Builders of assembly, dispensing and test machines need a ready-made straight-line movement to bolt down flat and put to work the same day. The product is an enclosed ball screw linear axis, driven by a servo motor. Dealers stock it and repair it on the customer's machine, so motor and seals must be replaceable with hand tools while the axis stays bolted down.

It works near light chips and dust. The carriage carries no electrics and may move freely with the power off. The user's cabinet powers the motor and reads three 24 V signals: home and both ends of travel. All its cables arrive at the motor end, on one side.

This is a mid-priced product, 500 a year. The maker is a machine shop with an assembly room. It cannot harden steel or grind ball tracks, and its tooling must stay small and simple.

| Target or limit | Value |
|---|---|
| Stroke | 1,100 mm |
| Payload | 70 kg, centre of mass up to 100 mm to either side |
| Continuous thrust, before guide and seal friction | 715 N |
| Speed | at least 250 mm/s |
| Repeatability, from one side | ±0.03 mm |
| Body width (size class) | 140 mm |
| Overall, without leads | 1,700 long, 185 wide, 90 mm high |
| Mass | 25 kg |
| Dirt | no 2.5 mm rod can enter, at any travel |
| Room | 10 to 40 °C |
| Runaway, full payload, motor still driving | stops without metal contact |
| Motor (given) | 220 V, 400 W, 1.27 N m rated, 3.81 peak, 3,000 rpm; 60 mm flange, pilot 50, four M5 on a 70 circle, shaft 14 x 30 |
| Machine frame (given) | M6 in two rows 85 apart, pitch 120; two 8 mm dowels |
| Payload plate (given) | two rows 129 apart: M5 at 20 and 55 each side of a 6 mm dowel |

---

**What the payload does to the guides**

70 kg is 687 N, or 172 N on each of four guide blocks. With its centre 100 mm to one side it adds 69 N m of roll. Two rails 85 apart turn that into 68.7 / 0.085 / 2 = 404 N a block. The thrust acts at the payload face, 44 above the screw, and adds 715 x 0.044 / 0.066 / 2 = 238 N. The worst block carries about 815 N downward. Thrust on a payload 100 mm off centre also turns the carriage about the vertical, which adds 715 x 0.1 / 0.066 / 2 = 542 N sideways a block. At peak thrust the two add up to 2.9 kN; an EGH15CA is rated 7.8 kN, and 16 static.

A single size 15 rail would take the roll across its own 15 mm width, at some 2,300 N on each side of each of two blocks, and it would lie where the screw has to be. So there are two rails, with the screw between them.

**One lead for both thrust and speed**

At 90% efficiency a 10 mm lead gives 2π x 1.27 x 0.9 / 0.010 = 718 N, and 2,150 N at peak torque. A 20 mm lead gives only 359 N.

Whip limits the speed. With the nut at the far end, 1,202 mm of screw is free. For a root of 17 mm, fixed at one end and supported at the other, 15.1 x 10⁷ x 17 / 1,202² gives about 1,780 rpm, with 20% already taken off. I allow 290 mm/s. A 5 mm lead would stop near 150 mm/s. A 16 mm screw with the same balls has a 13 mm root and reaches about 225. The screw is therefore 20 x 10. It buckles at about 11.5 kN (2π²EI/L²), far above the peak thrust.

**Where the motor goes**

Beside the body, a 60 mm motor makes the axis at least 200 wide, over the 185 limit. In line it makes the axis 1,516.5 long, which fits. A keyed jaw coupling, 30 across, sits inside the drive housing. It plugs together, so a dealer can change the motor without touching the screw's bearings.

**A body that opens sideways**

The opening on top is 80 wide and the saddle is 118. In a one-piece profile the saddle would have to enter from the end, and the rail screws, 42.5 from the centre, would lie under the roof. So the base is an open trough, and two side covers close it afterwards. Each cover sits on an upstand of the base and is held by seven M2.5 screws in the floor of its outer slot. Rails, screw, saddle and table all go in from above.

The base is a hollow 6063-T6 extrusion. The die leaves 1 mm on the rail shoulders for milling, because a long profile bows. Both rails bear on these shoulders, so they are parallel as cut.

**Closing the long opening**

Bellows could close it, but their folds hold chips. A band that travels with the carriage has to turn back at each end. At the bending stress I accept, that takes a 100 mm drum, and the height limit is 90.

I choose a fixed steel band, 103 wide and 0.15 thick, held down by magnet strips in the side covers. The carriage lifts it over two rollers and presses it down again with two more. Curved to 50 mm radius, it sees 193,000 x 0.15 / 100 = 290 MPa, under a third of full-hard 301's yield strength. Its life under that repeated bending must still be worked out.

**Building the carriage under the band**

The table reaches the payload pads by passing under the raised band. Its neck lies on the saddle at z = 51.3, low enough that the M5 heads end at 61.3, under the band's bed at 61.5. The table clears the band by 0.4 at its tightest corner. A web 72 long and 9 thick carries the pads. With the payload fully to one side, the near pad takes 876 N, 26.5 from the neck's edge: 23 N m, or 24 MPa.

**One end fixed, one end free**

A back-to-back pair of 7002 bearings in the drive housing takes thrust both ways. Over 30 K the aluminium base grows about 0.44 mm more than the screw, so the far bearing, a 6002, slides in a plain bore.

The band also needs slack taken up. Its far end is clamped to a bar on two springs, which keep 36 to 49 N on it. The same 30 K moves the bar 0.27 mm and changes the pull by about 2 N, so nobody has to set anything.

**Running into the ends**

The limit switches trip 2 mm past the stroke, and the buffers stand 6 mm further on. If the drive fails at 290 mm/s with the motor at peak, there are about 6 J of motion and 2,150 N x 5.9 mm = 13 J of thrust. Two buffers of 540 N/mm absorb 19 J in 5.9 mm, at 6.4 kN. Metal would meet after 7.1 mm at the motor end and 8 at the far end. If the motor has first run up to 3,000 rpm, the motion holds 18 J, the buffers would need 8.1 mm, and metal meets. Peak thrust gets it there from 290 mm/s in 12 J / 2,150 N = 5.6 mm, and a failed drive may ignore its speed limit. Longer buffers, with more room before metal meets, must be worked out for the motor's top speed, which its data sheet may put above the rated 3,000 rpm; the axis grows, whip must be worked out again for the longer screw, and the floating seat has to bear their force.

The floating seat has the harder task, as it is only 35 long. The force acts 32 above its soles, and two M5 screws stand 26 from the tipping edge: 6,400 x 32 / 26 / 2 = 3.9 kN each, under half the proof load of a class 8.8 screw. Two 5 mm dowels take the push itself, at 6,400 / 2 / (5 x 6) = 107 MPa in a base that yields at about 170.

**Signals and leads**

An optical home sensor sits on one side and two inductive limit switches on the other, all in the base's slots. The near limit switch's lead drops straight down the wall. The other two lie in the lower slots, and the home sensor's crosses under the base at the motor end. All plugs come out on one side there. No cable moves.

The motor is mounted a quarter turn round, so that its two leads leave on that same side, 44 below the payload face. With the outlets on top, the leads would rise about 23 mm above that face. A load that overhangs the carriage centre by more than about 220 mm toward the motor would then hit them at home, and one carries 220 V.

**Making 500 a year**

Base and covers need one extrusion die each. Housings, saddle, table and end plates are milled from 6061-T6, since 500 a year does not pay for casting tools. Lid, flags and band are laser-cut and bent. The two roller frames are small and alike, so 1,000 a year carry a simple two-plate mould. Rails, blocks, screw, bearings, motor and sensors are bought.

**Assembly and service**

1. Rails and blocks go on the base.
2. The screw, with saddle and both housings on it, is lowered onto dowels.
3. Side covers, table, lifting rollers and band follow. Fitting the roller frames draws the band taut.
4. Sensors and end plates go on, then the motor. The coupling cover closes after the jaws have met in sight, and the lid and flags go on last.

The motor comes off with four screws. A new band needs the payload, the flags, the lid, the roller frames, both end plates and the motor off, but the axis stays bolted down. New felt wipers need only the payload, flags and lid off.

**Check against the brief**

| Target | Verdict |
|---|---|
| Stroke 1,100 mm | met: 1,116 between the buffers |
| 70 kg, 100 mm off centre | met: 815 N down and 542 N sideways on the worst block, rated 7.8 kN; 24 MPa in the table, a tenth of its yield strength |
| 715 N | not shown: 718 N assumes 90%, and the drag of nut and bearings must still be taken off; if under 715 N is left, the buyer must allow a stronger motor or less thrust |
| 250 mm/s | met: 290 |
| ±0.03 mm | missed at the far end while the screw warms by 10 K; at a steady temperature, to be tested |
| Body 140 wide | met: 140 |
| 1,700 x 185 x 90 mm | met: 1,516.5 x 164 x 79.5, over sensors and flags |
| 25 kg | met: 20.5, estimated |
| 2.5 mm rod | met: the widest gap is about 1.8, at the lid's corners |
| 10 to 40 °C | met: the bearing uses 0.44 of 2.5 mm, the band's bar 0.27 of 0.8 |
| Runaway | missed: metal meets if the motor first runs up to 3,000 rpm; at 290 mm/s, by calculation, it stops 1.2 mm before contact |
| Given interfaces, three signals, cables on one side | met: rows 85 and 129 apart, pilot 50; home and two limits; five plugs on one side |
| Service with hand tools | met: four screws free the motor; the band is the long job |
| Mid price | not costed; to be priced before release |

These weak spots remain:

- Whip leaves over a third of the motor's speed unused.
- There is no linear scale, so a screw 10 K warmer shifts the far positions by about 0.14 mm. This miss stays open until the buyer answers the question below.
- There is no brake, and the screw back-drives, so the axis must lie flat.
- Fine dust and liquid can still pass the 1 mm gap under the carriage. If the buyer's dust is that fine, the gap needs a closer seal; we must ask.

The model that follows doesn't have the longer buffers yet. The axis is not released until it has them.

One more question is open: must ±0.03 mm hold while the screw warms up? A linear scale would see to that, at a higher price, but its reading head would ride on the carriage, which may carry no electrics. Without one, the manual must have the axis run warm before its positions are taught and before exact work.

design.py (build123d, millimetres) builds the pieces and their assembly, and ends with product, the parts list, where each made piece names the folder of its shop programs. Its other words: bodies: what moves as one, the first standing still; joins: how the copies of a body hold; joints: a tree, each at 0 in the pose drawn; stops: copies that meet at the end of a range; couples: gears, screws, belts and cables; cables: drawn only; order: each copy with the way it comes from, and how far; show: about six seconds of the product at work; stands: false if it is held, hung or bolted down; mounted: what a wall, door or bench holds; bends: pressed aside as the other moves; carries: the load of its use; yearly: how many are made in a year; spec: the ratings, loads, sizes and flows of such a product; drives: what moves each axis; tools: tool points with their payload; unit: two parts of one bought reducer or screw. Part 1 of 3:

FILE: design.py
"""Enclosed ball screw linear axis, size 140: stroke 1100, screw 20 x 10, 400 W servo in line.

x runs from the motor end of the base to the far end, z up from the mounting face.
Carriage pieces have their x = 0 at the carriage's centre; round pieces stand on z = 0.
"""
import math
from functools import cache
from typing import NamedTuple

from build123d import *


# ---------------------------------------------------------------- the axis
LENGTH, WIDTH, TOP = 1382, 140, 62
SIDE = WIDTH / 2
AXIS_Z = 35.5
HOME, STROKE = 162, 1100  # HOME: the carriage's centre with the flag in the home sensor
OVERRUN, LIMIT_AT = 8, 2  # beyond each end of the stroke: buffers, limit switches
LEAD, SCREW_D = 10, 20
PAYLOAD_KG = 70

# ---------------------------------------------------------------- base profile
WALL_TOP, SEAM = 43.5, 0.5
WALL_Y = 64
LOW_SLOT = (9, 4.5, 2, 7.4, 3.4)  # height, opening, lip, width and depth of the room: DIN 562 M4 nut
SENSOR_SLOT = (36, 3.4, 1.5, 5.9, 2.3)  # DIN 562 M3 nut
RECESS_Z, RECESS_DEPTH = (18, 28), 1
FLOOR_Z, FLOOR_Y, SEAT_Z = 11, 28.5, 16  # the screw's channel and the rail seats
SHOULDER_W, SHOULDER_Z = 2.5, 18.5  # the rails bear on it
TROUGH_Z, TROUGH_Y = 13.7, 62.5  # between shoulder and wall
SKIN, HOLLOW_TOP, HOLLOW_R = 2.5, 8.5, 1.5
HOLLOWS_Y = [(8, 35.5), (51.5, TROUGH_Y)]
UPSTAND_Y, UPSTAND_Z = (60.3, 64), (40.5, 57.5)  # a side cover hangs on its top and is screwed to its outer face
CROSS_WAY_X, CROSS_WAY_Y, CROSS_WAY_W = 5, 57.7, 20  # open to the underside and the motor end, it takes the home sensor's lead across
MOUNT_PITCH, MOUNT_COUNT = 120, 11
MOUNT_PIN, MOUNT_PIN_DEPTH, MOUNT_PIN_X, MOUNT_SLOT_L = 8, 7, 40, 12  # a hole and a slot for 8 m6 dowels

# ---------------------------------------------------------------- side covers, band
COVER_SLOT = (54.5, 5, 1.5, 7.4, 2.9)  # a DIN 562 M4 nut passes over the screws' heads; 5 wide for 4.5, so that the cover's screws go in through it
COVER_R, END_GAP = 2, 0.5
SKIRT_Y, SKIRT_Z, LEDGE_Z, OPENING_Y = 67.5, 48.8, UPSTAND_Z[1], 40
COVER_SCREW_PITCH, COVER_SCREW_COUNT = 225, 7  # sunk in the floor of the slot
BED_Y, BED_Z = 56, 61.5  # the recess that the band lies in
MAGNET_Y, MAGNET_W, MAGNET_T, MAGNET_PLAY, MAGNET_L = 46.5, 8, 1.5, 0.4, 1380
BAND_W, BAND_T = 103, 0.15
BAND_R, BAND_BOW, FOLD_R = 50, 2.2, 0.6  # its curves in the carriage, its bow between the lifting rollers, its folded ends
CLAMP_L, CLAMP_H, CLAMP_T, CLAMP_SCREW_Y = 78, 7, 1.5, 35  # each end folds down over its whole width, and one strip clamps it
CLAMP_Z = BED_Z - CLAMP_H / 2  # on the drive housing's end
BAR_W, BAR_LAP, BAR_TRAVEL = 8, 0.8, 0.8  # the square tension bar, how far it holds the band into the far plate, and its travel inward
BAR_Z = BED_Z - FOLD_R - BAR_W / 2
BAR_ROOM_L, BAR_ROOM_Z = BAR_W - BAR_LAP + BAR_TRAVEL, 52.6
GUIDE_Y, GUIDE_D, GUIDE_L, GUIDE_THREAD_L = 29, 4, 30, 5  # two shoulder screws in the bar slide in the floating seat
SPRING_D, SPRING_WIRE, SPRING_COILS, SPRING_FREE, SPRING_L = 6.4, 0.8, 7, 17, 10.6  # 22 N each, 18 to 24 over the bar's travel
SPRING_SEAT = BAR_W - BAR_LAP + SPRING_L
HATCH_W, HATCH_L, HATCH_GAP = 54, 72, 0.5  # the coupling cover, in the band's notch; at home the wiper stops short of it
HATCH_T, HATCH_R, HATCH_PLAY = 2, 2, 0.2
HATCH_Z = BED_Z + BAND_T - HATCH_T

# ---------------------------------------------------------------- end plates
MOTOR_PLATE_T, MOTOR_PLATE_TOP, FAR_PLATE_T, FAR_PLATE_TOP = 10, 66, 5, 64
PLATE_BOTTOM, PLATE_R, PLATE_CHAMFER = 0.5, 4, 1
# A pocket in each inner face takes the band's folded end and its clamp under a lip: y from, y to, z from, z to, corner radius
POCKET_Y, POCKET_TOP, POCKET_R = BAND_W / 2 + 3, 62.1, 2.2
MOTOR_POCKET, MOTOR_POCKET_DEPTH = (-POCKET_Y, POCKET_Y, 54.2, POCKET_TOP, POCKET_R), 2.4
FAR_POCKET, FAR_POCKET_DEPTH = (-POCKET_Y, POCKET_Y, 52.4, POCKET_TOP, POCKET_R), 4

# ---------------------------------------------------------------- guides: size 15, low blocks
RAIL_Y, RAIL_W, RAIL_H, RAIL_X, RAIL_L, RAIL_PITCH, RAIL_HOLES = 42.5, 15, 12.5, 80, 1260, 60, 21
RAIL_BORE, RAIL_BORE_DEPTH, PLUG_D, PLUG_T = 7.5, 5.3, 7.65, 1.1
BLOCK_X, BLOCK_L, BLOCK_STEEL, BLOCK_W, BLOCK_H, BLOCK_UNDER, BLOCK_PATTERN = 33, 56.8, 39.8, 34, 24, 4.5, 26
BLOCK_PORT, O_RING_BORE, O_RING_CORD, O_RING_ROOM = 24, 2.5, 1.5, 1.2  # the top grease port, and its ring squeezed by 20%
SHOULDER_Y = RAIL_Y + RAIL_W / 2

# ---------------------------------------------------------------- bearing housings
SADDLE_L = 124
BUFFER_D, BUFFER_L, BUFFER_Y, BUFFER_Z, BUFFER_STUD = 16, 15, 38, 48, 7
HOUSING_L = HOME - OVERRUN - SADDLE_L / 2 - BUFFER_L
FLOAT_L = LENGTH - (HOME + STROKE + OVERRUN + SADDLE_L / 2 + BUFFER_L)
BODY_Y, FLANK_TOP, CORNER_R = 39, LEDGE_Z - 0.5, 6.5
FOOT_Y, FOOT_SCREW_Y, FOOT_SCREW_SINK = SHOULDER_Y - 0.05, 44, 5.5
BELLY_Y, BELLY_Z = 28, 12
THROAT_Y, ROOM_Y, ROOM_X, ROOM_Z = 19, 24, (18, 53), 19
BEARING_BORE, BEARING_D, BEARING_W = 15, 32, 9  # 7002 and 6002
BEARING_X, SHOULDER_BORE, COLLAR_L, COLLAR_D = 57, 26, 4, 20
CAP_D, CAP_T, CAP_BORE, CAP_PCD, CAP_GAP, CAP_RELIEF, CAP_RELIEF_D = 48, 5, 21, 40, 0.7, 1, 27
CAP_X = HOUSING_L + CAP_GAP
CAP_SPIGOT = CAP_X - (BEARING_X + 2 * BEARING_W)
FLOAT_TOP, FLOAT_RECESS_D, FLOAT_RECESS = BED_Z - 0.3, 59, 9
DOWEL_D, DOWEL_L, DOWEL_SLOT_L = 5, 12, 7  # of each pair of dowels, one enters a reamed hole and the other a slot
LEAD_IN, EDGE = 0.5, 0.3  # chamfers of large and small fits
CAP_SPIGOT_D, COLLAR_BORE = BEARING_D - 0.05, BEARING_BORE + 0.05

# ---------------------------------------------------------------- screw, nut, coupling
SCREW_X, STUB_D, STUB_L, TURNS, FAR_JOURNAL = 33, 12, 12, 128, 13
THREAD_X = BEARING_X + 2 * BEARING_W + COLLAR_L
THREAD_END = THREAD_X + TURNS * LEAD
BALL_R, BALL_CIRCLE_R = 1.7, 10.2
LOCK_NUT_AF, LOCK_NUT_T = 22, 7
CLIP_GROOVE_D, CLIP_GROOVE_W, CLIP_T = 14.3, 1.1, 1  # DIN 471
NUT_D, NUT_L, NUT_FLANGE_D, NUT_FLATS, NUT_FLANGE_T, NUT_PCD = 36, 57, 58, 44, 10, 47  # DIN 69051
DIAGONALS = (45, 135, 225, 315)
NUT_ANGLES = (0, 180, *DIAGONALS)  # the two side holes stay empty: between the blocks there is no wall for their threads
HUB_D, HUB_L, JAW_L, JAW_BORE, SPIDER_T, HUB_GAP, HUB_SCREW_R = 30, 11, 12, 17, 11, 13, 10.8
HUB_SCREW_SEAT, HUB_SCREW_L = 4, 10
SCREW_KEY, MOTOR_KEY = (4, 2.5, 10, 6), (5, 3, 20, 17.5)  # DIN 6885: width, depth in the shaft, length, centre along it
KEY_TIGHT = 0.02  # keyways P9

# ---------------------------------------------------------------- servo motor, 60 frame
MOTOR_W, MOTOR_FLANGE_T, MOTOR_STATOR_END, MOTOR_BRACKET_END, MOTOR_CAP_END, MOTOR_L = 60, 6.5, 90, 95, 116.5, 119.5
PILOT_D, PILOT_H, MOTOR_PCD, SHAFT_D, SHAFT_L = 50, 3, 70, 14, 30
SCALLOP, SCALLOP_R, SCALLOP_LIP, FLANGE_R, DOME_D = 20, 5, 1.5, 4, (55, 36)
BOX_FOOT, BOX_ROOF, BOX_WALL_H, BOX_H, BOX_R, BOX_SCREW_X = (-93.5, -61, 18), (-86, -61.5, 15), 7, 13.5, 3, -74.5  # terminal box: x from, x to, half width
RIB_W, POSTS_X, POST_D = 23, (-52, -101), 7  # the encoder's duct; the sealed outlets of the terminal box and of the duct
MOTOR_LEADS = [6, 5]  # power and encoder: diameter
# Couplers: diameter, length, pins, their diameter and circle; the power pins have 4.3 of air between them
MOTOR_COUPLERS, SENSOR_COUPLER, COUPLER_AT = [(19, 36, 4, 1.6, 8.4), (13, 28, 6, 0.8, 5.2)], (10, 28, 3, 1, 3.4), 24
MOTOR_BOLT = MOTOR_PCD / 2 * math.cos(math.radians(45))
ROTOR_D, ROTOR_SPAN, ROTOR_END = 31, (-78, -16), -106
ENCODER_SCREWS = [(25.5, 15.5), (15.5, -25.5), (-25.5, -15.5), (-15.5, 25.5)]

# ---------------------------------------------------------------- carriage
WING_Y, WING_TOP, SCREW_WAY = 59, 47, 23
DECK_Z, NECK_Y, NECK_PLAY = 51.3, 38, 0.5  # the table's neck lies on the saddle's deck, so low that its screws and dowels stay under the band's bed
HAUNCH_Y, HAUNCH_TOP = 47, 56.5  # one on each side of the deck; their ends meet the buffers
CREST_TOP, CREST = 57.5, [(9, 12, 6.5), (26, 12, 10), (44, 22, 10)]  # it rises from the deck over the nut and its screws: x, half width, radius
BLOCK_TOP = SEAT_Z + BLOCK_H
BOSS_Y, BOSS_Z, NUT_BORE_DEPTH = RAIL_Y - BLOCK_W / 2 - 0.3, AXIS_Z - NUT_FLATS / 2, 49
TABLE_L, TABLE_Z, PAD_W, PAD_TOP, PAD_ROW, PAD_HOLES_X = 130, 63, 12, 79.5, 64.5, (-55, -20, 20, 55)
WEB_TOP, RIB_TOP, ARM_Y, WEB_R = 72, 66.5, 53, 3.5  # the table between its arms: a web under the band's crest, a rib under each slope
WELL_W, WELL_Z, AXLE_SLOT_W = 14, 61.5, 3.1  # between web and rib lies a lifting roller
LID_L, LID_TOP, LID_T, LID_R, LID_PLAY, LID_WINDOW_PLAY, LID_WINDOW_Z = 180, 77, 1, 1, 0.25, 0.3, 74.5
LID_Y, ARM_TOP = SIDE + LID_PLAY + LID_T, LID_TOP - LID_T
LID_SCREW_X, LID_SCREW_Z, LID_EDGE = 20, 69, 0.25
GREASE_X, GREASE_Y, GREASE_Z, GREASE_D, GREASE_GROOVE = BLOCK_X - BLOCK_PORT, 25, 67.5, 3, 1.5
NUT_FEED_X, NUT_FEED_Y, NUT_FEED_Z = 20, 16, 42  # beside the crest, the nut's grease drops into its seat
FEED_Y, FEED_Z = 32, (BLOCK_TOP + WING_TOP) / 2  # the grease ways to the blocks
# The nipple at -x feeds the saddle's centre, from which four like ways lead to the blocks; the one at +x feeds only the nut
GREASE_GROOVES = [[(-GREASE_X, GREASE_Y), (-GREASE_X, 0)], [(-GREASE_X, 0), (0, 0)], [(0, -FEED_Y), (0, FEED_Y)],
                  *[[(-GREASE_X, y), (GREASE_X, y)] for y in (FEED_Y, -FEED_Y)], [(GREASE_X, GREASE_Y), (NUT_FEED_X, NUT_FEED_Y)]]
ROLLER_D, ROLLER_BORE, ROLLER_L, ROLLER_CHAMFER, AXLE_D, AXLE_L = 10, 5, 105, 0.6, 3, 112
ROLLER_BEARING_D, ROLLER_BEARING_W, ROLLER_SEAT_L = 7, 3, 3.5  # 683, sunk 0.5
ROLLER_SEAT_D, AXLE_FIT, AXLE_SEAT_D = ROLLER_BEARING_D - 0.06, AXLE_D - 0.02, AXLE_D - 0.1  # press fits in roller and frame, a slip fit in the bearings
LIFT_X, LIFT_Z, PRESS_X, PRESS_GAP = 43, 67.5, 81, 0.6  # the gap keeps a pressing roller from pinching the band on its bed
PRESS_Z = BED_Z + BAND_T + PRESS_GAP + ROLLER_D / 2
WEB_END = LIFT_X - WELL_W / 2
WIPER_L, WIPER_H, WIPER_T = 138, 10, 2
FRAME_L, FRAME_WALL, FRAME_TOP, FRAME_BRIDGE_Z, FRAME_DRAFT, FRAME_INSET, FRAME_FILLET = 21.5, 2.4, 75.5, 69, 0.75, 0.2, 0.8
FRAME_SCREW_Y, FRAME_SCREW_Z, PEG_Z, PEG_D, PEG_PLAY, PEG_L = 59, 71.5, 66, 3.2, 0.3, 2.5

# ---------------------------------------------------------------- flag and sensors
FLAG_T, FLAG_R, FLAG_L, FLAG_BLADE_L, FLAG_TAB_L, FLAG_RELIEF = 1.5, 1, 60, 50, 14, 1.5
FLAG_TOP, FLAG_EAR_Z, FLAG_STEP_Z, FLAG_BLADE_Z, FLAG_TAB_Z = 74.5, 63.5, 65.5, 52, 46.5
SENSOR_W, SENSOR_T, SENSOR_ABOVE, SENSOR_BELOW, SENSOR_GAP, SENSOR_DEPTH = 13.4, 6.4, 17.4, 4.8, 5, 9  # type EE-SX672
SENSOR_EARS, SENSOR_EAR_T, SENSOR_HOLES, SOCKET_H = 26, 4.5, 19, 3
SOCKET_W, SOCKET_T, SENSOR_PLUG_H = SENSOR_W - 2, 4, 4  # the plug in its socket
SLOT_NUT_W, SLOT_NUT_T = 5.5, 1.8  # DIN 562 M3
BLADE_Y = SIDE + SENSOR_W / 2
# The limit switches slide in the sensor slot of the +y side, and a second flag passes over their faces
LIMIT_L, LIMIT_W, LIMIT_T, LIMIT_FACE, LIMIT_SCREW, LIMIT_PEG, LIMIT_GAP = 27.8, 12, 7.1, 6, 10, 18, 2  # lengths from the sensing face's centre
LIMIT_FLAG_STEP_Z, LIMIT_FLAG_Z, LIMIT_BLADE_Y = 50, 26, SIDE + LIMIT_T + LIMIT_GAP
LIMIT_X = [HOME - FLAG_BLADE_L / 2 - LIMIT_AT, HOME + STROKE + FLAG_BLADE_L / 2 + LIMIT_AT]
EARTH_X, EARTH_Z = 24, 23
LEAD_D, LEAD_ENDS_X, LEAD_END_Y = 2.4, (85, 100, 115), 84  # home, near and far limit end in couplers beside the +y wall
LEAD_Y = SIDE - LOW_SLOT[2] - LOW_SLOT[4] + LEAD_D / 2 + 0.05  # a lead lies on the floor of the lower slot
STRIP_L, STRIP_T, STRIP_BARB, STRIPS_X = 30, 3, 0.5, (58, *range(145, 1200, 210))  # rubber strips hold the leads in the +y slot

# ---------------------------------------------------------------- holes
UP, DOWN, FORTH, BACK, LEFT, RIGHT = (0, 0, 1), (0, 0, -1), (1, 0, 0), (-1, 0, 0), (0, 1, 0), (0, -1, 0)
BOTH = (1, -1)
PITCH = {2.5: 0.45, 3: 0.5, 4: 0.7, 5: 0.8, 6: 1}
MOUTH, POINT_ANGLE = 0.3, 140


class Holes(NamedTuple):
    """A pattern of like holes: tapped, reamed or drilled, from the points `at` along `way`."""
    kind: str
    d: float
    depth: float
    way: tuple
    at: list
    end: str = "point"  # point, flat or through
    counterbore: tuple = ()  # diameter, depth
    countersink: float = 0
    sharp: bool = False  # without a chamfer, where a narrow shoulder bears on its rim

    @property
    def drill_d(self):
        return {"tapped": round(self.d - PITCH.get(self.d, 0), 2), "reamed": self.d - 0.2, "drilled": self.d}[self.kind]

    @property
    def drill_depth(self):
        if self.end == "through" or self.kind == "drilled":
            return self.depth
        return self.depth + (1.6 * PITCH[self.d] if self.kind == "tapped" else 0.8)

    @property
    def mouth_d(self):
        return self.countersink or (0 if self.kind == "drilled" or self.sharp else self.d + 2 * MOUTH)


class Dowels(NamedTuple):
    """Where two dowels enter a piece along `way`: a reamed hole places it, and a slot that points at the hole keeps it from turning."""
    way: tuple
    hole_at: tuple
    slot_at: tuple

    @property
    def hole(self):
        return Holes("reamed", DOWEL_D, DOWEL_HOLE, self.way, [self.hole_at])

    @property
    def along(self):
        return (Vector(self.hole_at) - Vector(self.slot_at)).normalized()


def pairs(xs, y, z):
    return [(x, s * y, z) for x in xs for s in BOTH]


def on_circle(d, angles):
    return [(d / 2 * math.cos(math.radians(a)), d / 2 * math.sin(math.radians(a))) for a in angles]


RAIL_HOLES_X = [(RAIL_L - (RAIL_HOLES - 1) * RAIL_PITCH) / 2 + k * RAIL_PITCH for k in range(RAIL_HOLES)]
HOUSING_SCREWS_X, HOUSING_DOWEL_X, FLOAT_SCREW_X, FLOAT_DOWEL_X = (20, 60), 40, 26, 16
COVER_SCREWS_X = [(k - (COVER_SCREW_COUNT - 1) / 2) * COVER_SCREW_PITCH for k in range(COVER_SCREW_COUNT)]  # from the middle
HATCH_SCREW_X, HATCH_SCREW_Y, PLATE_DOWEL_Z, FAR_SCREW_Y, FAR_SCREW_Z, BASE_END_SCREW_Z = 4, 22.5, 34, 28, 42, 8
PLATE_SCREWS = [(s * 26, AXIS_Z + t * 15.5) for s in BOTH for t in BOTH]  # under the motor's flange
MOTOR_SCREWS = [(s * MOTOR_BOLT, AXIS_Z + t * MOTOR_BOLT) for s in BOTH for t in BOTH]
FAR_SCREWS = [(s * y, z) for y, z in ((FOOT_SCREW_Y, BASE_END_SCREW_Z), (FAR_SCREW_Y, FAR_SCREW_Z)) for s in BOTH]
CAP_SCREWS = on_circle(CAP_PCD, DIAGONALS)
BLOCK_SCREWS_X = [s * BLOCK_X + t * BLOCK_PATTERN / 2 for s in BOTH for t in BOTH]
WEB_SCREW_X, RIB_SCREW_X, TABLE_SCREW_Y, TABLE_GRIP, TABLE_DOWELS_X, TABLE_DOWEL_Y = 29, 56, 31, 5, (8, -52), -20
HEAD_M2_5, HEAD_M4 = 5.5, 8.96  # countersinks for ISO 14581 and ISO 10642
RIM_M2_5 = 4.7  # an ISO 14581 head ends in a cylindrical rim; side covers and band clamps are countersunk only so wide, and there it stands proud
RIM_H = (HEAD_M2_5 - RIM_M2_5) / 2
DOWEL_HOLE = DOWEL_L / 2 + 0.5

# Base
RAIL_THREADS = Holes("tapped", 4, 10.5, DOWN, pairs([RAIL_X + x for x in RAIL_HOLES_X], RAIL_Y, SEAT_Z))
FOOT_THREADS = Holes("tapped", 5, 10.5, DOWN, pairs((*HOUSING_SCREWS_X, LENGTH - FLOAT_SCREW_X), FOOT_SCREW_Y, SEAT_Z))
BASE_DOWELS = Holes("reamed", DOWEL_D, DOWEL_L / 2, DOWN, pairs([HOUSING_DOWEL_X, LENGTH - FLOAT_DOWEL_X], FOOT_SCREW_Y, SEAT_Z))
MOUNT_THREADS = Holes("tapped", 6, 11, UP, pairs([RAIL_X + RAIL_PITCH / 4 + k * MOUNT_PITCH for k in range(MOUNT_COUNT)], RAIL_Y, 0))
BASE_END_THREADS = Holes("tapped", 4, 9, BACK, pairs([LENGTH], FOOT_SCREW_Y, BASE_END_SCREW_Z))
EARTH_THREAD = Holes("tapped", 4, SIDE - RECESS_DEPTH - WALL_Y, RIGHT, [(EARTH_X, SIDE - RECESS_DEPTH, EARTH_Z)], "through")
COVER_THREADS = [Holes("tapped", 2.5, UPSTAND_Y[1] - UPSTAND_Y[0], (0, -s, 0), [(LENGTH / 2 + x, s * UPSTAND_Y[1], COVER_SLOT[0]) for x in COVER_SCREWS_X], "through") for s in BOTH]
# Side cover, in the floor of its slot, and coupling cover, close behind the motor plate
SLOT_FLOOR_Y = SIDE - COVER_SLOT[2] - COVER_SLOT[4]
COVER_HOLES = Holes("drilled", 2.9, SLOT_FLOOR_Y - UPSTAND_Y[1], RIGHT, [(x, SLOT_FLOOR_Y, COVER_SLOT[0]) for x in COVER_SCREWS_X], "through", countersink=RIM_M2_5)
HATCH_HOLES = Holes("drilled", 2.9, HATCH_T, DOWN, pairs([HATCH_SCREW_X], HATCH_SCREW_Y, HATCH_Z + HATCH_T), "through", countersink=HEAD_M2_5)
# Drive housing
HOUSING_FEET = Holes("drilled", 5.5, FLANK_TOP - SEAT_Z, DOWN, pairs(HOUSING_SCREWS_X, FOOT_SCREW_Y, FLANK_TOP), "through", (9, FOOT_SCREW_SINK))
HOUSING_DOWELS = Dowels(UP, *pairs([HOUSING_DOWEL_X], FOOT_SCREW_Y, SEAT_Z))
HATCH_THREADS = Holes("tapped", 2.5, 5, DOWN, pairs([HATCH_SCREW_X], HATCH_SCREW_Y, HATCH_Z))
CLAMP_THREADS = Holes("tapped", 2.5, 5.5, FORTH, pairs([0], CLAMP_SCREW_Y, CLAMP_Z))
PLATE_THREADS = Holes("tapped", 4, 12, FORTH, [(0, y, z) for y, z in PLATE_SCREWS])
HOUSING_END_DOWELS = Holes("reamed", DOWEL_D, DOWEL_L / 2, FORTH, pairs([0], FOOT_SCREW_Y, PLATE_DOWEL_Z))
CAP_THREADS = Holes("tapped", 4, 9, BACK, [(HOUSING_L, y, AXIS_Z + z) for y, z in CAP_SCREWS])
HOUSING_BUFFERS = Holes("tapped", 4, BUFFER_STUD + 1.5, BACK, pairs([HOUSING_L], BUFFER_Y, BUFFER_Z))
CAP_HOLES = Holes("drilled", 4.5, CAP_T, DOWN, [(x, y, CAP_T) for x, y in CAP_SCREWS], "through")
# Floating seat, x from the base's far end
FLOAT_FEET = HOUSING_FEET._replace(at=pairs([FLOAT_SCREW_X], FOOT_SCREW_Y, FLANK_TOP))
FLOAT_DOWELS = Dowels(UP, *pairs([FLOAT_DOWEL_X], -FOOT_SCREW_Y, SEAT_Z))
SPRING_BORES = Holes("drilled", 6.8, SPRING_SEAT - BAR_ROOM_L, FORTH, pairs([BAR_ROOM_L], GUIDE_Y, BAR_Z), "flat")
GUIDE_HOLES = Holes("drilled", GUIDE_D + 0.2, FLOAT_L - SPRING_SEAT, BACK, pairs([FLOAT_L], GUIDE_Y, BAR_Z), "through", countersink=GUIDE_D + 0.2 + 2 * MOUTH)
FLOAT_BUFFERS = HOUSING_BUFFERS._replace(at=pairs([FLOAT_L], BUFFER_Y, BUFFER_Z))
FLOAT_END_THREADS = Holes("tapped", 4, 9, FORTH, pairs([0], FAR_SCREW_Y, FAR_SCREW_Z))
# End plates, x from the face that lies on the base
PLATE_HOLES = Holes("drilled", 4.5, MOTOR_PLATE_T, FORTH, [(-MOTOR_PLATE_T, y, z) for y, z in PLATE_SCREWS], "through", (7.5, 4.4))
MOTOR_THREADS = Holes("tapped", 5, MOTOR_PLATE_T, FORTH, [(-MOTOR_PLATE_T, y, z) for y, z in MOTOR_SCREWS], "through")
PLATE_DOWELS = Dowels(BACK, *HOUSING_END_DOWELS.at)
FAR_PLATE_HOLES = Holes("drilled", 4.5, FAR_PLATE_T, BACK, [(FAR_PLATE_T, y, z) for y, z in FAR_SCREWS], "through", countersink=HEAD_M4)
# Tension bar, x = 0 under the band's end, and band clamp
BAR_THREADS = Holes("tapped", 2.5, BAR_W, FORTH, pairs([0], CLAMP_SCREW_Y, 0), "through")
GUIDE_THREADS = Holes("tapped", 3, BAR_W, BACK, pairs([BAR_W], GUIDE_Y, 0), "through", sharp=True)
CLAMP_HOLES = Holes("drilled", 2.9, CLAMP_T, DOWN, [(s * CLAMP_SCREW_Y, 0, CLAMP_T) for s in BOTH], "through", countersink=RIM_M2_5)
# Saddle
WING_HOLES = Holes("drilled", 4.5, WING_TOP - BLOCK_TOP, DOWN, pairs(BLOCK_SCREWS_X, RAIL_Y + BLOCK_PATTERN / 2, WING_TOP), "through")
NECK_HOLES = Holes("drilled", 4.5, DECK_Z - BLOCK_TOP, DOWN, pairs(BLOCK_SCREWS_X, RAIL_Y - BLOCK_PATTERN / 2, DECK_Z), "through", (8, DECK_Z - WING_TOP))
TABLE_THREADS = Holes("tapped", 5, DECK_Z - BLOCK_TOP, DOWN, pairs([s * x for x in (WEB_SCREW_X, RIB_SCREW_X) for s in BOTH], TABLE_SCREW_Y, DECK_Z), "through")
SADDLE_DOWELS = Holes("reamed", DOWEL_D, DOWEL_L / 2, DOWN, [(x, TABLE_DOWEL_Y, DECK_Z) for x in TABLE_DOWELS_X])
NUT_THREADS = Holes("tapped", 6, 12, BACK, [(SADDLE_L / 2, y, AXIS_Z + z) for y, z in on_circle(NUT_PCD, DIAGONALS)])
NUT_FEED = Holes("drilled", GREASE_D, DECK_Z - NUT_FEED_Z, DOWN, [(NUT_FEED_X, NUT_FEED_Y, DECK_Z)])
BLOCK_DROPS = Holes("drilled", GREASE_D, DECK_Z - FEED_Z + 1, DOWN, pairs([GREASE_X, -GREASE_X], FEED_Y, DECK_Z))
BLOCK_WAYS = [Holes("drilled", 2.5, WING_Y - FEED_Y, (0, -s, 0), [(t * GREASE_X, s * WING_Y, FEED_Z) for t in BOTH]) for s in BOTH]
WAY_THREADS = [way._replace(kind="tapped", d=3, depth=5) for way in BLOCK_WAYS]
BLOCK_FEEDS = Holes("drilled", 2.4, FEED_Z - BLOCK_TOP - 0.5, UP, pairs([GREASE_X, -GREASE_X], RAIL_Y, BLOCK_TOP))
# Table: the pads take M5 screws and 6 H7 dowels
PAD_THREADS = Holes("tapped", 5, 7.5, DOWN, pairs(PAD_HOLES_X, PAD_ROW, PAD_TOP), "flat")
PAD_DOWELS = Holes("reamed", 6, 8, DOWN, pairs([0], PAD_ROW, PAD_TOP))
LID_THREADS = [Holes("tapped", 2.5, 6.5, (0, -s, 0), [(t * LID_SCREW_X, s * SIDE, LID_SCREW_Z) for t in BOTH]) for s in BOTH]
# Table, under the lid
WEB_HOLES, RIB_HOLES = (Holes("drilled", 5.5, top - DECK_Z, DOWN, pairs([x, -x], TABLE_SCREW_Y, top), "through", (9.5, top - DECK_Z - TABLE_GRIP))
                        for x, top in ((WEB_SCREW_X, WEB_TOP), (RIB_SCREW_X, RIB_TOP)))
TABLE_DOWELS = Dowels(UP, *SADDLE_DOWELS.at)
FRAME_THREADS = [Holes("tapped", 3, 7, (-s, 0, 0), pairs([s * TABLE_L / 2], FRAME_SCREW_Y, FRAME_SCREW_Z)) for s in BOTH]
PEG_HOLES = [Holes("drilled", PEG_D, PEG_L + 1, (-s, 0, 0), pairs([s * TABLE_L / 2], FRAME_SCREW_Y, PEG_Z), countersink=PEG_D + 2 * MOUTH) for s in BOTH]
GREASE_PORTS = Holes("tapped", 6, 7, RIGHT, [(s * GREASE_X, SIDE, GREASE_Z) for s in BOTH])
GREASE_WAYS = Holes("drilled", 4, SIDE - GREASE_Y + 2, RIGHT, GREASE_PORTS.at)
GREASE_DROPS = Holes("drilled", GREASE_D, GREASE_Z - DECK_Z, UP, [(s * GREASE_X, GREASE_Y, DECK_Z) for s in BOTH])
# Roller frame: the axle passes the outer walls and is pressed into the inner ones
AXLE_WAYS = [Holes("drilled", AXLE_D + 0.5, FRAME_WALL + 1, (0, -s, 0), [(PRESS_X - TABLE_L / 2, s * SIDE, PRESS_Z)], "through") for s in BOTH]
AXLE_SEATS = [way._replace(kind="reamed", d=AXLE_SEAT_D, depth=SIDE - ARM_Y + 1) for way in AXLE_WAYS]
LID_HOLE_D, NIPPLE_HOLE_D, BAND_HOLE_D = 3.1, 9, 3.1


# ================================================================ features that many pieces share
def facing(at, way):
    """The place of a screw or a hole that points along `way`."""
    return Location(Plane(origin=at, z_dir=tuple(-w for w in way)))


def turned(*outline):
    """A solid of revolution about z from (radius, z) corners."""
    with BuildPart() as part:
        with BuildSketch(Plane.XZ):
            Polygon(*outline, align=None)
        revolve(axis=Axis.Z)
    return part.part


def cut_holes(*patterns):
    """Cuts patterns of holes in the part that is being built."""
    for h in patterns:
        r, core = h.d / 2, h.drill_d / 2
        if h.counterbore:
            outline = [(h.counterbore[0] / 2, 0), (h.counterbore[0] / 2, -h.counterbore[1]), (r, -h.counterbore[1])]
        else:
            outline = [(h.mouth_d / 2, 0), (r, r - h.mouth_d / 2)] if h.mouth_d else [(r, 0)]
        outline.append((r, -h.depth))
        if h.drill_depth > h.depth:
            outline += [(core, -h.depth), (core, -h.drill_depth)]
        point = core / math.tan(math.radians(POINT_ANGLE / 2)) if h.end == "point" else 0
        hole = turned((0, 0), *outline, (0, -h.drill_depth - point))
        with Locations(*[facing(at, h.way) for at in h.at]):
            add(hole, mode=Mode.SUBTRACT)


def cut_dowel_seats(dowels):
    """Cuts the hole and the slot for a pair of dowels in the part that is being built."""
    with BuildPart() as slot:
        with BuildSketch():
            SlotOverall(DOWEL_SLOT_L + 2 * MOUTH, DOWEL_D + 2 * MOUTH)
        extrude(amount=MOUTH, taper=45)
        with BuildSketch():
            SlotOverall(DOWEL_SLOT_L, DOWEL_D)
        extrude(amount=DOWEL_HOLE)
    with Locations(Plane(dowels.slot_at, x_dir=dowels.along, z_dir=dowels.way)):
        add(slot.part, mode=Mode.SUBTRACT)
    cut_holes(dowels.hole)


def span(u0, u1, v0, v1, radius=0, mode=Mode.ADD):
    """A rectangle between these edges, in the sketch that is being drawn."""
    with Locations(((u0 + u1) / 2, (v0 + v1) / 2)):
        if radius:
            RectangleRounded(abs(u1 - u0), abs(v1 - v0), radius, mode=mode)
        else:
            Rectangle(abs(u1 - u0), abs(v1 - v0), mode=mode)


def t_slot(z, opening, lip, width, depth):
    span(SIDE - lip, SIDE, z - opening / 2, z + opening / 2, mode=Mode.SUBTRACT)
    span(SIDE - lip - depth, SIDE - lip, z - width / 2, z + width / 2, mode=Mode.SUBTRACT)


def axial_bore(x, way, *outline):
    """Cuts a bore on the screw's axis from the face at x; outline: (diameter, depth) corners."""
    bore = turned((0, 0), *[(d / 2, -depth) for d, depth in outline], (0, -outline[-1][1]))
    with Locations(facing((x, 0, AXIS_Z), way)):
        add(bore, mode=Mode.SUBTRACT)


def with_lead_in(d, depth):
    return (d + 2 * LEAD_IN, 0), (d, LEAD_IN), (d, depth)


# ================================================================ body
def base_section(stock=0, shoulder_stock=0):
    """The base's profile in y and z; `stock` stays on the underside and the rail seats, `shoulder_stock` on their shoulders."""
    with BuildSketch() as section:
        (inner, outer), (root, crest), slope = UPSTAND_Y, UPSTAND_Z, WALL_Y - TROUGH_Y
        Polygon((0, -stock), (SIDE, -stock), (SIDE, WALL_TOP), (outer, WALL_TOP), (outer, crest), (inner, crest), (inner, root), (WALL_Y, root - WALL_Y + inner),
                (WALL_Y, TROUGH_Z + slope), (TROUGH_Y, TROUGH_Z), (SHOULDER_Y + SHOULDER_W, TROUGH_Z), (SHOULDER_Y + SHOULDER_W, SHOULDER_Z), (SHOULDER_Y - shoulder_stock, SHOULDER_Z),
                (SHOULDER_Y - shoulder_stock, SEAT_Z + stock), (FLOOR_Y + SEAT_Z + stock - FLOOR_Z, SEAT_Z + stock), (FLOOR_Y, FLOOR_Z), (0, FLOOR_Z), align=None)
        t_slot(*LOW_SLOT)
        t_slot(*SENSOR_SLOT)
        span(SIDE - RECESS_DEPTH, SIDE, *RECESS_Z, mode=Mode.SUBTRACT)
        for hollow in HOLLOWS_Y:
            span(*hollow, SKIN, HOLLOW_TOP, HOLLOW_R, Mode.SUBTRACT)
        mirror(about=Plane.YZ)
    return section.sketch


def make_base():
    with BuildPart() as part:
        extrude(Plane.YZ * base_section(), amount=LENGTH, dir=FORTH)
        with BuildSketch():
            with Locations((CROSS_WAY_X, 0)):
                SlotCenterToCenter(2 * CROSS_WAY_Y, CROSS_WAY_W, rotation=90)
        extrude(amount=HOLLOW_TOP, mode=Mode.SUBTRACT)
        with BuildSketch():
            with Locations((MOUNT_PIN_X, 0)):
                Circle(MOUNT_PIN / 2)
            with Locations((LENGTH - MOUNT_PIN_X, 0)):
                SlotOverall(MOUNT_SLOT_L, MOUNT_PIN)
        extrude(amount=MOUNT_PIN_DEPTH, mode=Mode.SUBTRACT)
        cut_holes(RAIL_THREADS, FOOT_THREADS, BASE_DOWELS, MOUNT_THREADS, BASE_END_THREADS, EARTH_THREAD, *COVER_THREADS)
    return part.part


def cover_section():
    with BuildSketch() as section:
        wall = UPSTAND_Y[1]
        Polygon((SKIRT_Y, WALL_TOP + SEAM), (SIDE, WALL_TOP + SEAM), (SIDE, TOP), (BED_Y, TOP), (BED_Y, BED_Z), (OPENING_Y, BED_Z), (OPENING_Y, LEDGE_Z),
                (wall, LEDGE_Z), (wall, SKIRT_Z), (SKIRT_Y, SKIRT_Z), align=None)
        fillet(section.vertices().group_by(Axis.X)[-1].sort_by(Axis.Y)[-1], COVER_R)
        t_slot(*COVER_SLOT)
        groove = (MAGNET_W + MAGNET_PLAY) / 2
        span(MAGNET_Y - groove, MAGNET_Y + groove, BED_Z - MAGNET_T, BED_Z, mode=Mode.SUBTRACT)
    return section.sketch


def make_side_cover():
    """With flag and sensor off, it comes away sideways from under band and carriage. Alike at both ends, so that one piece serves both sides."""
    with BuildPart() as part:
        extrude(Plane.YZ * cover_section(), amount=LENGTH / 2 - END_GAP, both=True)
        cut_holes(COVER_HOLES)
    return part.part


def plate_outline(top):
    """The corners of an end plate: y, z, radius."""
    low = PLATE_BOTTOM + PLATE_CHAMFER
    return [(PLATE_CHAMFER - SIDE, PLATE_BOTTOM, 0), (SIDE - PLATE_CHAMFER, PLATE_BOTTOM, 0), (SIDE, low, 0), (SIDE, top, PLATE_R), (-SIDE, top, PLATE_R), (-SIDE, low, 0)]


def end_plate(thickness, top, pocket, depth):
    with BuildPart() as part:
        with BuildSketch(Plane.YZ) as outline:
            Polygon(*[corner[:2] for corner in plate_outline(top)], align=None)
            fillet(outline.vertices().group_by(Axis.Y)[-1], PLATE_R)
        extrude(amount=thickness)
        with BuildSketch(Plane.YZ):
            span(*pocket)
        extrude(amount=depth, mode=Mode.SUBTRACT)
    return part.part


def make_motor_plate():
    """Its outer face takes a 60 frame servo: pilot 50 H7, four M5 on a 70 circle."""
    with BuildPart() as part:
        add(end_plate(-MOTOR_PLATE_T, MOTOR_PLATE_TOP, MOTOR_POCKET, -MOTOR_POCKET_DEPTH))
        axial_bore(-MOTOR_PLATE_T, FORTH, *with_lead_in(PILOT_D, MOTOR_PLATE_T))
        cut_holes(PLATE_HOLES, MOTOR_THREADS)
        cut_dowel_seats(PLATE_DOWELS)
    return part.part


def make_far_plate():
    """Its lip roofs the band's end. It carries nothing: taken off, it opens all six slots to further nuts."""
    with BuildPart() as part:
        add(end_plate(FAR_PLATE_T, FAR_PLATE_TOP, FAR_POCKET, FAR_POCKET_DEPTH))
        cut_holes(FAR_PLATE_HOLES)
    return part.part


# ================================================================ bearing housings
def pillow_block(length, top, belly_from):
    """It stands on the rail seats, between the shoulders, and rises between the side covers to the band."""
    with BuildPart() as part:
        with BuildSketch(Plane.YZ):
            span(-FOOT_Y, FOOT_Y, SEAT_Z, FLANK_TOP)
            span(-BODY_Y, BODY_Y, FLANK_TOP, top)
        extrude(amount=length)
        with BuildSketch(Plane.XY.offset(BELLY_Z)):
            span(belly_from, length, -BELLY_Y, BELLY_Y)
        extrude(amount=SEAT_Z - BELLY_Z)
    return part.part


def make_drive_housing():
    """The band lies on its top and folds over its bevelled end; the coupling cover lies in a rebate, in the band's notch."""
    rebate = HATCH_W / 2 + HATCH_PLAY
    with BuildPart() as part:
        add(pillow_block(HOUSING_L, BED_Z, ROOM_X[1]))
        chamfer(part.edges().filter_by(Axis.Y).group_by(Axis.Z)[-1].sort_by(Axis.X)[0], FOLD_R)
        with BuildSketch(Plane.XY.offset(ROOM_Z)):
            span(*ROOM_X, -ROOM_Y, ROOM_Y, CORNER_R)
            span(0, ROOM_X[0] + CORNER_R, -THROAT_Y, THROAT_Y)
        extrude(amount=BED_Z - ROOM_Z, mode=Mode.SUBTRACT)
        with BuildSketch(Plane.XY.offset(HATCH_Z)):
            span(-HATCH_L, HATCH_L + HATCH_PLAY, -rebate, rebate, HATCH_R + HATCH_PLAY)
        extrude(amount=HATCH_T, mode=Mode.SUBTRACT)
        seat = HOUSING_L - BEARING_X
        axial_bore(HOUSING_L, BACK, *with_lead_in(BEARING_D, seat), (SHOULDER_BORE, seat), (SHOULDER_BORE, HOUSING_L - ROOM_X[1]))
        cut_holes(HOUSING_FEET, HATCH_THREADS, CLAMP_THREADS, PLATE_THREADS, HOUSING_END_DOWELS, CAP_THREADS, HOUSING_BUFFERS)
        cut_dowel_seats(HOUSING_DOWELS)
    return part.part


def make_floating_seat():
    """The bearing slides in its plain bore as the screw warms; the recess clears the nut's screws while the buffers give."""
    with BuildPart() as part:
        add(pillow_block(FLOAT_L, FLOAT_TOP, 0))
        axial_bore(FLOAT_L, BACK, (FLOAT_RECESS_D, 0), (FLOAT_RECESS_D, FLOAT_RECESS))
        axial_bore(FLOAT_L - FLOAT_RECESS, BACK, *with_lead_in(BEARING_D, FLOAT_L - FLOAT_RECESS))
        with BuildSketch(Plane.XY.offset(BAR_ROOM_Z)):  # room for the tension bar
            span(0, BAR_ROOM_L, -FOOT_Y, FOOT_Y)
        extrude(amount=FLOAT_TOP - BAR_ROOM_Z, mode=Mode.SUBTRACT)
        cut_holes(FLOAT_FEET, FLOAT_BUFFERS, FLOAT_END_THREADS, SPRING_BORES, GUIDE_HOLES)
        cut_dowel_seats(FLOAT_DOWELS)
    return part.part


def make_coupling_cover():
    """Flush in the band's notch and nowhere under the band: two screws free it, and open the way to the hubs and the lock nut."""
    with BuildPart() as part:
        with BuildSketch(Plane.XY.offset(HATCH_Z)) as plan:
            span(HATCH_PLAY, HATCH_L, -HATCH_W / 2, HATCH_W / 2)
            fillet(plan.vertices().group_by(Axis.X)[-1], HATCH_R)
        extrude(amount=HATCH_T)
        cut_holes(HATCH_HOLES)
    return part.part


def make_bearing_cap():
    """Its spigot clamps the outer rings, even the narrowest pair, before its flange meets the housing."""
    spigot = CAP_SPIGOT_D / 2
    with BuildPart() as part:
        with BuildSketch(Plane.XZ):
            Polygon((CAP_BORE / 2, CAP_T), (CAP_BORE / 2, CAP_RELIEF - CAP_SPIGOT), (CAP_RELIEF_D / 2, CAP_RELIEF - CAP_SPIGOT), (CAP_RELIEF_D / 2, -CAP_SPIGOT),
                    (spigot - EDGE, -CAP_SPIGOT), (spigot, EDGE - CAP_SPIGOT), (spigot, 0), (CAP_D / 2, 0), (CAP_D / 2, CAP_T), align=None)
        revolve(axis=Axis.Z)
        cut_holes(CAP_HOLES)
    return part.part


def ring(outside, bore, length, edge=0):
    with BuildPart() as part:
        with BuildSketch():
            Circle(outside / 2)
            Circle(bore / 2, mode=Mode.SUBTRACT)
        extrude(amount=length)
        if edge:
            chamfer(part.edges().filter_by(GeomType.CIRCLE).group_by(SortBy.RADIUS)[0], edge)
    return part.part


def make_collar():
    """Lock nut, collar, both inner rings and the second collar make one solid stack against the screw's shoulder."""
    return ring(COLLAR_D, COLLAR_BORE, COLLAR_L, EDGE)


# ================================================================ carriage
def crest_outline(play=0, past=0):
    """The crest's corners, from the saddle's nut end (or `past` it) round its nose and back: x, y, radius."""
    half = [*[(x - play, y + play, radius) for x, y, radius in CREST], (SADDLE_L / 2 + past, CREST[-1][1] + play, 0)]
    return [*[(x, -y, radius) for x, y, radius in reversed(half)], *half]


def crest_plan(play=0):
    corners = crest_outline(play, play)
    with BuildSketch() as plan:
        Polygon(*[corner[:2] for corner in corners], align=None)
        for x, y, radius in corners[1:-1]:
            fillet(plan.vertices().sort_by_distance((x, y, 0))[0], radius)
    return Plane.XY.offset(DECK_Z) * plan.sketch


def make_saddle():
    """The grooves in its deck, shut by the table, lead one nipple's grease to the nut, and the other's in equal shares to the four blocks."""
    with BuildPart() as part:
        with BuildSketch(Plane.YZ):
            span(-BOSS_Y, BOSS_Y, BOSS_Z, BLOCK_TOP)
            span(-WING_Y, WING_Y, BLOCK_TOP, WING_TOP)
            span(-HAUNCH_Y, HAUNCH_Y, WING_TOP, HAUNCH_TOP)
            span(-NECK_Y - NECK_PLAY, NECK_Y + NECK_PLAY, DECK_Z, HAUNCH_TOP, mode=Mode.SUBTRACT)
        extrude(amount=SADDLE_L / 2, both=True)
        extrude(crest_plan(), amount=CREST_TOP - DECK_Z, dir=UP)
        axial_bore(SADDLE_L / 2, BACK, *with_lead_in(NUT_D, NUT_BORE_DEPTH), (SCREW_WAY, NUT_BORE_DEPTH), (SCREW_WAY, SADDLE_L))
        with BuildSketch(Plane.XY.offset(DECK_Z)):
            for start, end in GREASE_GROOVES:
                SlotCenterPoint((Vector(start) + Vector(end)) / 2, end, GREASE_D)
        extrude(amount=-GREASE_GROOVE, mode=Mode.SUBTRACT)
        cut_holes(WING_HOLES, NECK_HOLES, TABLE_THREADS, SADDLE_DOWELS, NUT_THREADS, NUT_FEED, BLOCK_DROPS, *BLOCK_WAYS, *WAY_THREADS, BLOCK_FEEDS)
    return part.part


def make_table():
    """Its neck reaches through the opening and lies on the saddle's deck, astride the crest; web and ribs tie it to the arms that carry the pads."""
    with BuildPart() as part:
        with BuildSketch(Plane.YZ):
            span(-NECK_Y, NECK_Y, DECK_Z, TABLE_Z)
            span(-SIDE, SIDE, TABLE_Z, WEB_TOP)
            for s in BOTH:
                span(s * ARM_Y, s * SIDE, WEB_TOP, ARM_TOP)
                span(s * (SIDE - PAD_W), s * SIDE, ARM_TOP, PAD_TOP)
        extrude(amount=TABLE_L / 2, both=True)
        extrude(crest_plan(NECK_PLAY), amount=CREST_TOP + NECK_PLAY - DECK_Z, dir=UP, mode=Mode.SUBTRACT)
        for start, end, floor in ((WEB_END, TABLE_L, RIB_TOP), (WEB_END, WEB_END + WELL_W, WELL_Z), (SADDLE_L / 2, TABLE_L, DECK_Z)):  # ribs, wells, ends
            with BuildSketch(Plane.XY.offset(floor)):
                for s in BOTH:
                    span(s * start, s * end, -ARM_Y, ARM_Y, WEB_R)
            extrude(amount=WEB_TOP - floor, mode=Mode.SUBTRACT)
        with BuildSketch(Plane.XY.offset(LIFT_Z - AXLE_FIT / 2)):  # each lifting roller drops in with its axle, and the band holds it down
            with GridLocations(2 * LIFT_X, 1, 2, 1):
                SlotCenterToCenter(AXLE_L, AXLE_SLOT_W, rotation=90)
        extrude(amount=PAD_TOP - LIFT_Z, mode=Mode.SUBTRACT)
        cut_holes(PAD_THREADS, PAD_DOWELS, WEB_HOLES, RIB_HOLES, GREASE_PORTS, GREASE_WAYS, GREASE_DROPS, *LID_THREADS, *FRAME_THREADS, *PEG_HOLES)
        cut_dowel_seats(TABLE_DOWELS)
    return part.part

def channel(plane, half, length):
    """The lid's top with two opposite flanges, `half` from its middle."""
    with BuildPart() as part:
        with BuildSketch(plane):
            span(-half, half, TABLE_Z - LID_TOP, LID_TOP, LID_R + LID_T)
            span(LID_T - half, half - LID_T, TABLE_Z - LID_TOP, ARM_TOP, LID_R, Mode.SUBTRACT)
            span(-half, half, TABLE_Z, LID_TOP, mode=Mode.INTERSECT)
        extrude(amount=length / 2, both=True)
        cut = part.faces().filter_by(plane) + part.faces().group_by(Axis.Z)[0]  # brushing breaks the edges that a hand meets
        chamfer(cut.edges(), LID_EDGE)
    return part.part


def make_lid():
    bend = LID_R + LID_T
    with BuildPart() as part:
        add(channel(Plane.YZ, LID_Y, LID_L - 2 * bend))
        add(channel(Plane.XZ, LID_L / 2, 2 * (LID_Y - bend)))
        with BuildSketch(Plane.YZ):
            for s in BOTH:
                span(s * (SIDE - PAD_W - LID_WINDOW_PLAY), s * (LID_Y + bend), LID_WINDOW_Z, LID_TOP + bend)
        extrude(amount=TABLE_L / 2 + LID_WINDOW_PLAY, both=True, mode=Mode.SUBTRACT)
        chamfer(part.edges(Select.NEW), LID_EDGE)
        with BuildSketch(Plane.XZ):
            with Locations(*[(s * LID_SCREW_X, LID_SCREW_Z) for s in BOTH]):
                Circle(LID_HOLE_D / 2)
        extrude(amount=LID_Y, both=True, mode=Mode.SUBTRACT)
        with BuildSketch(Plane.XZ.offset(-LID_Y)):  # notches for the grease nipples
            with Locations(*[(s * GREASE_X, TABLE_Z) for s in BOTH]):
                SlotCenterToCenter(2 * (GREASE_Z - TABLE_Z), NIPPLE_HOLE_D, rotation=90)
        extrude(amount=LID_T, mode=Mode.SUBTRACT)
    return part.part


def make_wiper():
    """Stuck inside each end of the lid, it sweeps the band and the side covers ahead of the rollers"""
    with BuildPart() as part:
        Box(WIPER_T, WIPER_L, WIPER_H, align=(Align.MAX, Align.CENTER, Align.MIN))
    return part.part


def joggle(out, step_z, low):
    """A flag's section: down the lid from y = 0, out toward -y at step_z, and on down to `low` with its outer face at `out`."""
    t = FLAG_T
    with BuildSketch() as section:
        Polygon((0, FLAG_TOP), (-t, FLAG_TOP), (-t, step_z), (out, step_z), (out, low), (out + t, low), (out + t, step_z - t), (0, step_z - t), align=None)
        for y, z, radius in ((-t, step_z, FLAG_R), (out + t, step_z - t, FLAG_R), (out, step_z, FLAG_R + t), (0, step_z - t, FLAG_R + t)):
            fillet(section.vertices().sort_by_distance((y, z, 0))[0], radius)
    return Plane.YZ * section.sketch


def make_flag():
    """y = 0 is the face that lies on the lid. Only the tab reaches the sensor's beam."""
    t, out = FLAG_T, LID_Y - BLADE_Y - FLAG_T / 2
    with BuildPart() as part:
        extrude(joggle(out, FLAG_STEP_Z, FLAG_TAB_Z), amount=FLAG_BLADE_L / 2, both=True)
        with BuildSketch(Plane.XZ):
            span(-FLAG_L / 2, FLAG_L / 2, FLAG_STEP_Z + FLAG_R + FLAG_RELIEF, FLAG_TOP)
            for s in BOTH:
                span(s * (FLAG_BLADE_L / 2 + FLAG_RELIEF), s * FLAG_L / 2, FLAG_EAR_Z, FLAG_TOP)
        extrude(amount=t)
        with BuildSketch(Plane.XZ):
            for s in BOTH:
                span(s * FLAG_TAB_L / 2, s * FLAG_L, FLAG_TAB_Z, FLAG_BLADE_Z)
            with Locations(*[(s * LID_SCREW_X, LID_SCREW_Z) for s in BOTH]):
                Circle(LID_HOLE_D / 2)
        extrude(amount=-out, mode=Mode.SUBTRACT)
    return part.part


def make_limit_flag():
    """Its blade covers a limit switch through the whole overrun; two holes clear the grease nipples"""
    with BuildPart() as part:
        extrude(joggle(LID_Y - LIMIT_BLADE_Y - FLAG_T, LIMIT_FLAG_STEP_Z, LIMIT_FLAG_Z), amount=FLAG_BLADE_L / 2, both=True)
        with BuildSketch(Plane.XZ):
            with Locations(*[(s * LID_SCREW_X, LID_SCREW_Z) for s in BOTH]):
                Circle(LID_HOLE_D / 2)
            with Locations(*[(s * GREASE_X, GREASE_Z) for s in BOTH]):
                Circle(NIPPLE_HOLE_D / 2)
        extrude(amount=FLAG_T, mode=Mode.SUBTRACT)
    return part.part


def moulded_frame():
    """The roller frame as it leaves the mould; x = 0 is the table's end."""
    inner, outer = ARM_Y - FRAME_INSET, SIDE - FRAME_INSET
    with BuildPart() as part:
        with BuildSketch(Plane.YZ):
            span(-outer, outer, TABLE_Z, FRAME_TOP)
            span(-inner, inner, TABLE_Z, FRAME_BRIDGE_Z, mode=Mode.SUBTRACT)
        extrude(amount=FRAME_WALL, taper=FRAME_DRAFT)
        with BuildSketch(Plane.YZ):
            span(-inner, inner, FRAME_TOP - FRAME_WALL, FRAME_TOP)
            for s in BOTH:
                span(s * inner, s * (inner + FRAME_WALL), TABLE_Z, FRAME_TOP)
                span(s * (outer - FRAME_WALL), s * outer, TABLE_Z, FRAME_TOP)
        extrude(amount=FRAME_L, taper=FRAME_DRAFT)
        inside = [e for e in part.edges() if e.is_interior and e.length > FRAME_WALL]
        fillet(inside, FRAME_FILLET)
        with BuildSketch(Plane.YZ):
            with Locations(*[(s * FRAME_SCREW_Y, PEG_Z) for s in BOTH]):
                Circle((PEG_D - PEG_PLAY) / 2)
        extrude(amount=-PEG_L)
        chamfer(part.edges().group_by(Axis.X)[0], EDGE)
        with BuildSketch(Plane.YZ):
            with Locations(*[(s * FRAME_SCREW_Y, FRAME_SCREW_Z) for s in BOTH]):
                Circle(3.4 / 2)
        extrude(amount=FRAME_WALL, mode=Mode.SUBTRACT)
    return part.part


def make_roller_frame():
    with BuildPart() as part:
        add(moulded_frame())
        cut_holes(*AXLE_WAYS, *AXLE_SEATS)
    return part.part


def make_roller():
    """Each bearing is pressed in against a shoulder, below the rim that keeps the roller between the cheeks of its fork."""
    with BuildPart() as part:
        add(ring(ROLLER_D, ROLLER_BORE, ROLLER_L))
        chamfer(part.edges().filter_by(GeomType.CIRCLE).group_by(SortBy.RADIUS)[-1], ROLLER_CHAMFER)
        seat = turned((0, 0), (ROLLER_SEAT_D / 2 + EDGE, 0), (ROLLER_SEAT_D / 2, -EDGE), (ROLLER_SEAT_D / 2, -ROLLER_SEAT_L), (0, -ROLLER_SEAT_L))
        with Locations(facing((0, 0, 0), UP), facing((0, 0, ROLLER_L), DOWN)):
            add(seat, mode=Mode.SUBTRACT)
    return part.part


def pin(d, length, edge):
    with BuildPart() as part:
        Cylinder(d / 2, length, align=(Align.CENTER, Align.CENTER, Align.MIN))
        chamfer(part.edges().filter_by(GeomType.CIRCLE), edge)
    return part.part


def make_roller_axle():
    return pin(AXLE_FIT, AXLE_L, EDGE)


# ================================================================ band
def beside_roller(height):
    """How far along x a curve of the band runs level, when that is `height` beyond the roller that it lies on."""
    return math.sqrt(2 * (BAND_R - ROLLER_D / 2) * height - height ** 2)


HUMP_FOOT, HUMP_HEAD, HUMP_TOP = PRESS_X + beside_roller(PRESS_GAP), LIFT_X - beside_roller(BAND_BOW), LIFT_Z + ROLLER_D / 2 + BAND_BOW
BAND_ENDS = [(-1, 0, CLAMP_Z), (1, LENGTH + BAR_LAP, BAR_Z)]  # side, the folded end's inner face, the height of its screws


def band_slope():
    """The angle (degrees) and length of the straight between the band's two curves on each side of the hump."""
    run, drop = HUMP_FOOT - HUMP_HEAD, 2 * BAND_R + BAND_T - (HUMP_TOP - BED_Z)
    straight = math.sqrt(run ** 2 + drop ** 2 - (2 * BAND_R + BAND_T) ** 2)
    return math.degrees(math.atan2(run, drop) - math.atan2(straight, 2 * BAND_R + BAND_T)), straight


def band_face(lift):
    """The band's line from end to end, `lift` above its underside."""
    a, fold_z = math.radians(band_slope()[0]), BED_Z - FOLD_R
    low, high, fold = BAND_R + BAND_T - lift, BAND_R + lift, FOLD_R + lift
    with BuildLine() as line:
        for s, end, z in BAND_ENDS:
            foot, head = (HOME + s * HUMP_FOOT, BED_Z + lift), (HOME + s * HUMP_HEAD, HUMP_TOP + lift)
            knee = (foot[0] - s * low * math.sin(a), foot[1] + low * (1 - math.cos(a)))
            brow = (head[0] + s * high * math.sin(a), head[1] - high * (1 - math.cos(a)))
            Line((end + s * lift, z - CLAMP_H / 2), (end + s * lift, fold_z))
            RadiusArc((end + s * lift, fold_z), (end - s * FOLD_R, BED_Z + lift), -s * fold)
            Line((end - s * FOLD_R, BED_Z + lift), foot)
            RadiusArc(foot, knee, s * low)
            Line(knee, brow)
            RadiusArc(brow, head, -s * high)
        Line((HOME - HUMP_HEAD, HUMP_TOP + lift), (HOME + HUMP_HEAD, HUMP_TOP + lift))
    return line.line


def make_band():
    """Full-hard strip, and so magnetic. Clamped at both ends, it is kept at about 40 N by the tension bar's springs, warm or cold."""
    under, over, notch = band_face(0), band_face(BAND_T), HATCH_W / 2 + HATCH_GAP
    with BuildPart() as part:
        with BuildSketch(Plane.XZ):
            with BuildLine():
                add([under, over])
                for s, end, z in BAND_ENDS:
                    Line((end, z - CLAMP_H / 2), (end + s * BAND_T, z - CLAMP_H / 2))
            make_face()
        extrude(amount=BAND_W / 2, both=True)
        with BuildSketch():
            span(-HATCH_L, HATCH_L + HATCH_GAP, -notch, notch, HATCH_R + HATCH_GAP)
        extrude(amount=TOP, mode=Mode.SUBTRACT)
        for side, end, z in BAND_ENDS:
            with BuildSketch(Plane.YZ.offset(end)):
                with Locations(*[(s * CLAMP_SCREW_Y, z) for s in BOTH]):
                    Circle(BAND_HOLE_D / 2)
            extrude(amount=side * BAND_T, mode=Mode.SUBTRACT)
    return part.part


def make_band_clamp():
    with BuildPart() as part:
        with BuildSketch():
            RectangleRounded(CLAMP_L, CLAMP_H, CLAMP_T / 2)
        extrude(amount=CLAMP_T)
        cut_holes(CLAMP_HOLES)
    return part.part


def make_tension_bar():
    """Two shoulder screws guide it in the floating seat. Fitting the roller frames draws it in against the springs, so nothing has to be set."""
    with BuildPart() as part:
        Box(BAR_W, CLAMP_L, BAR_W, align=(Align.MIN, Align.CENTER, Align.CENTER))
        cut_holes(BAR_THREADS, GUIDE_THREADS)
    return part.part
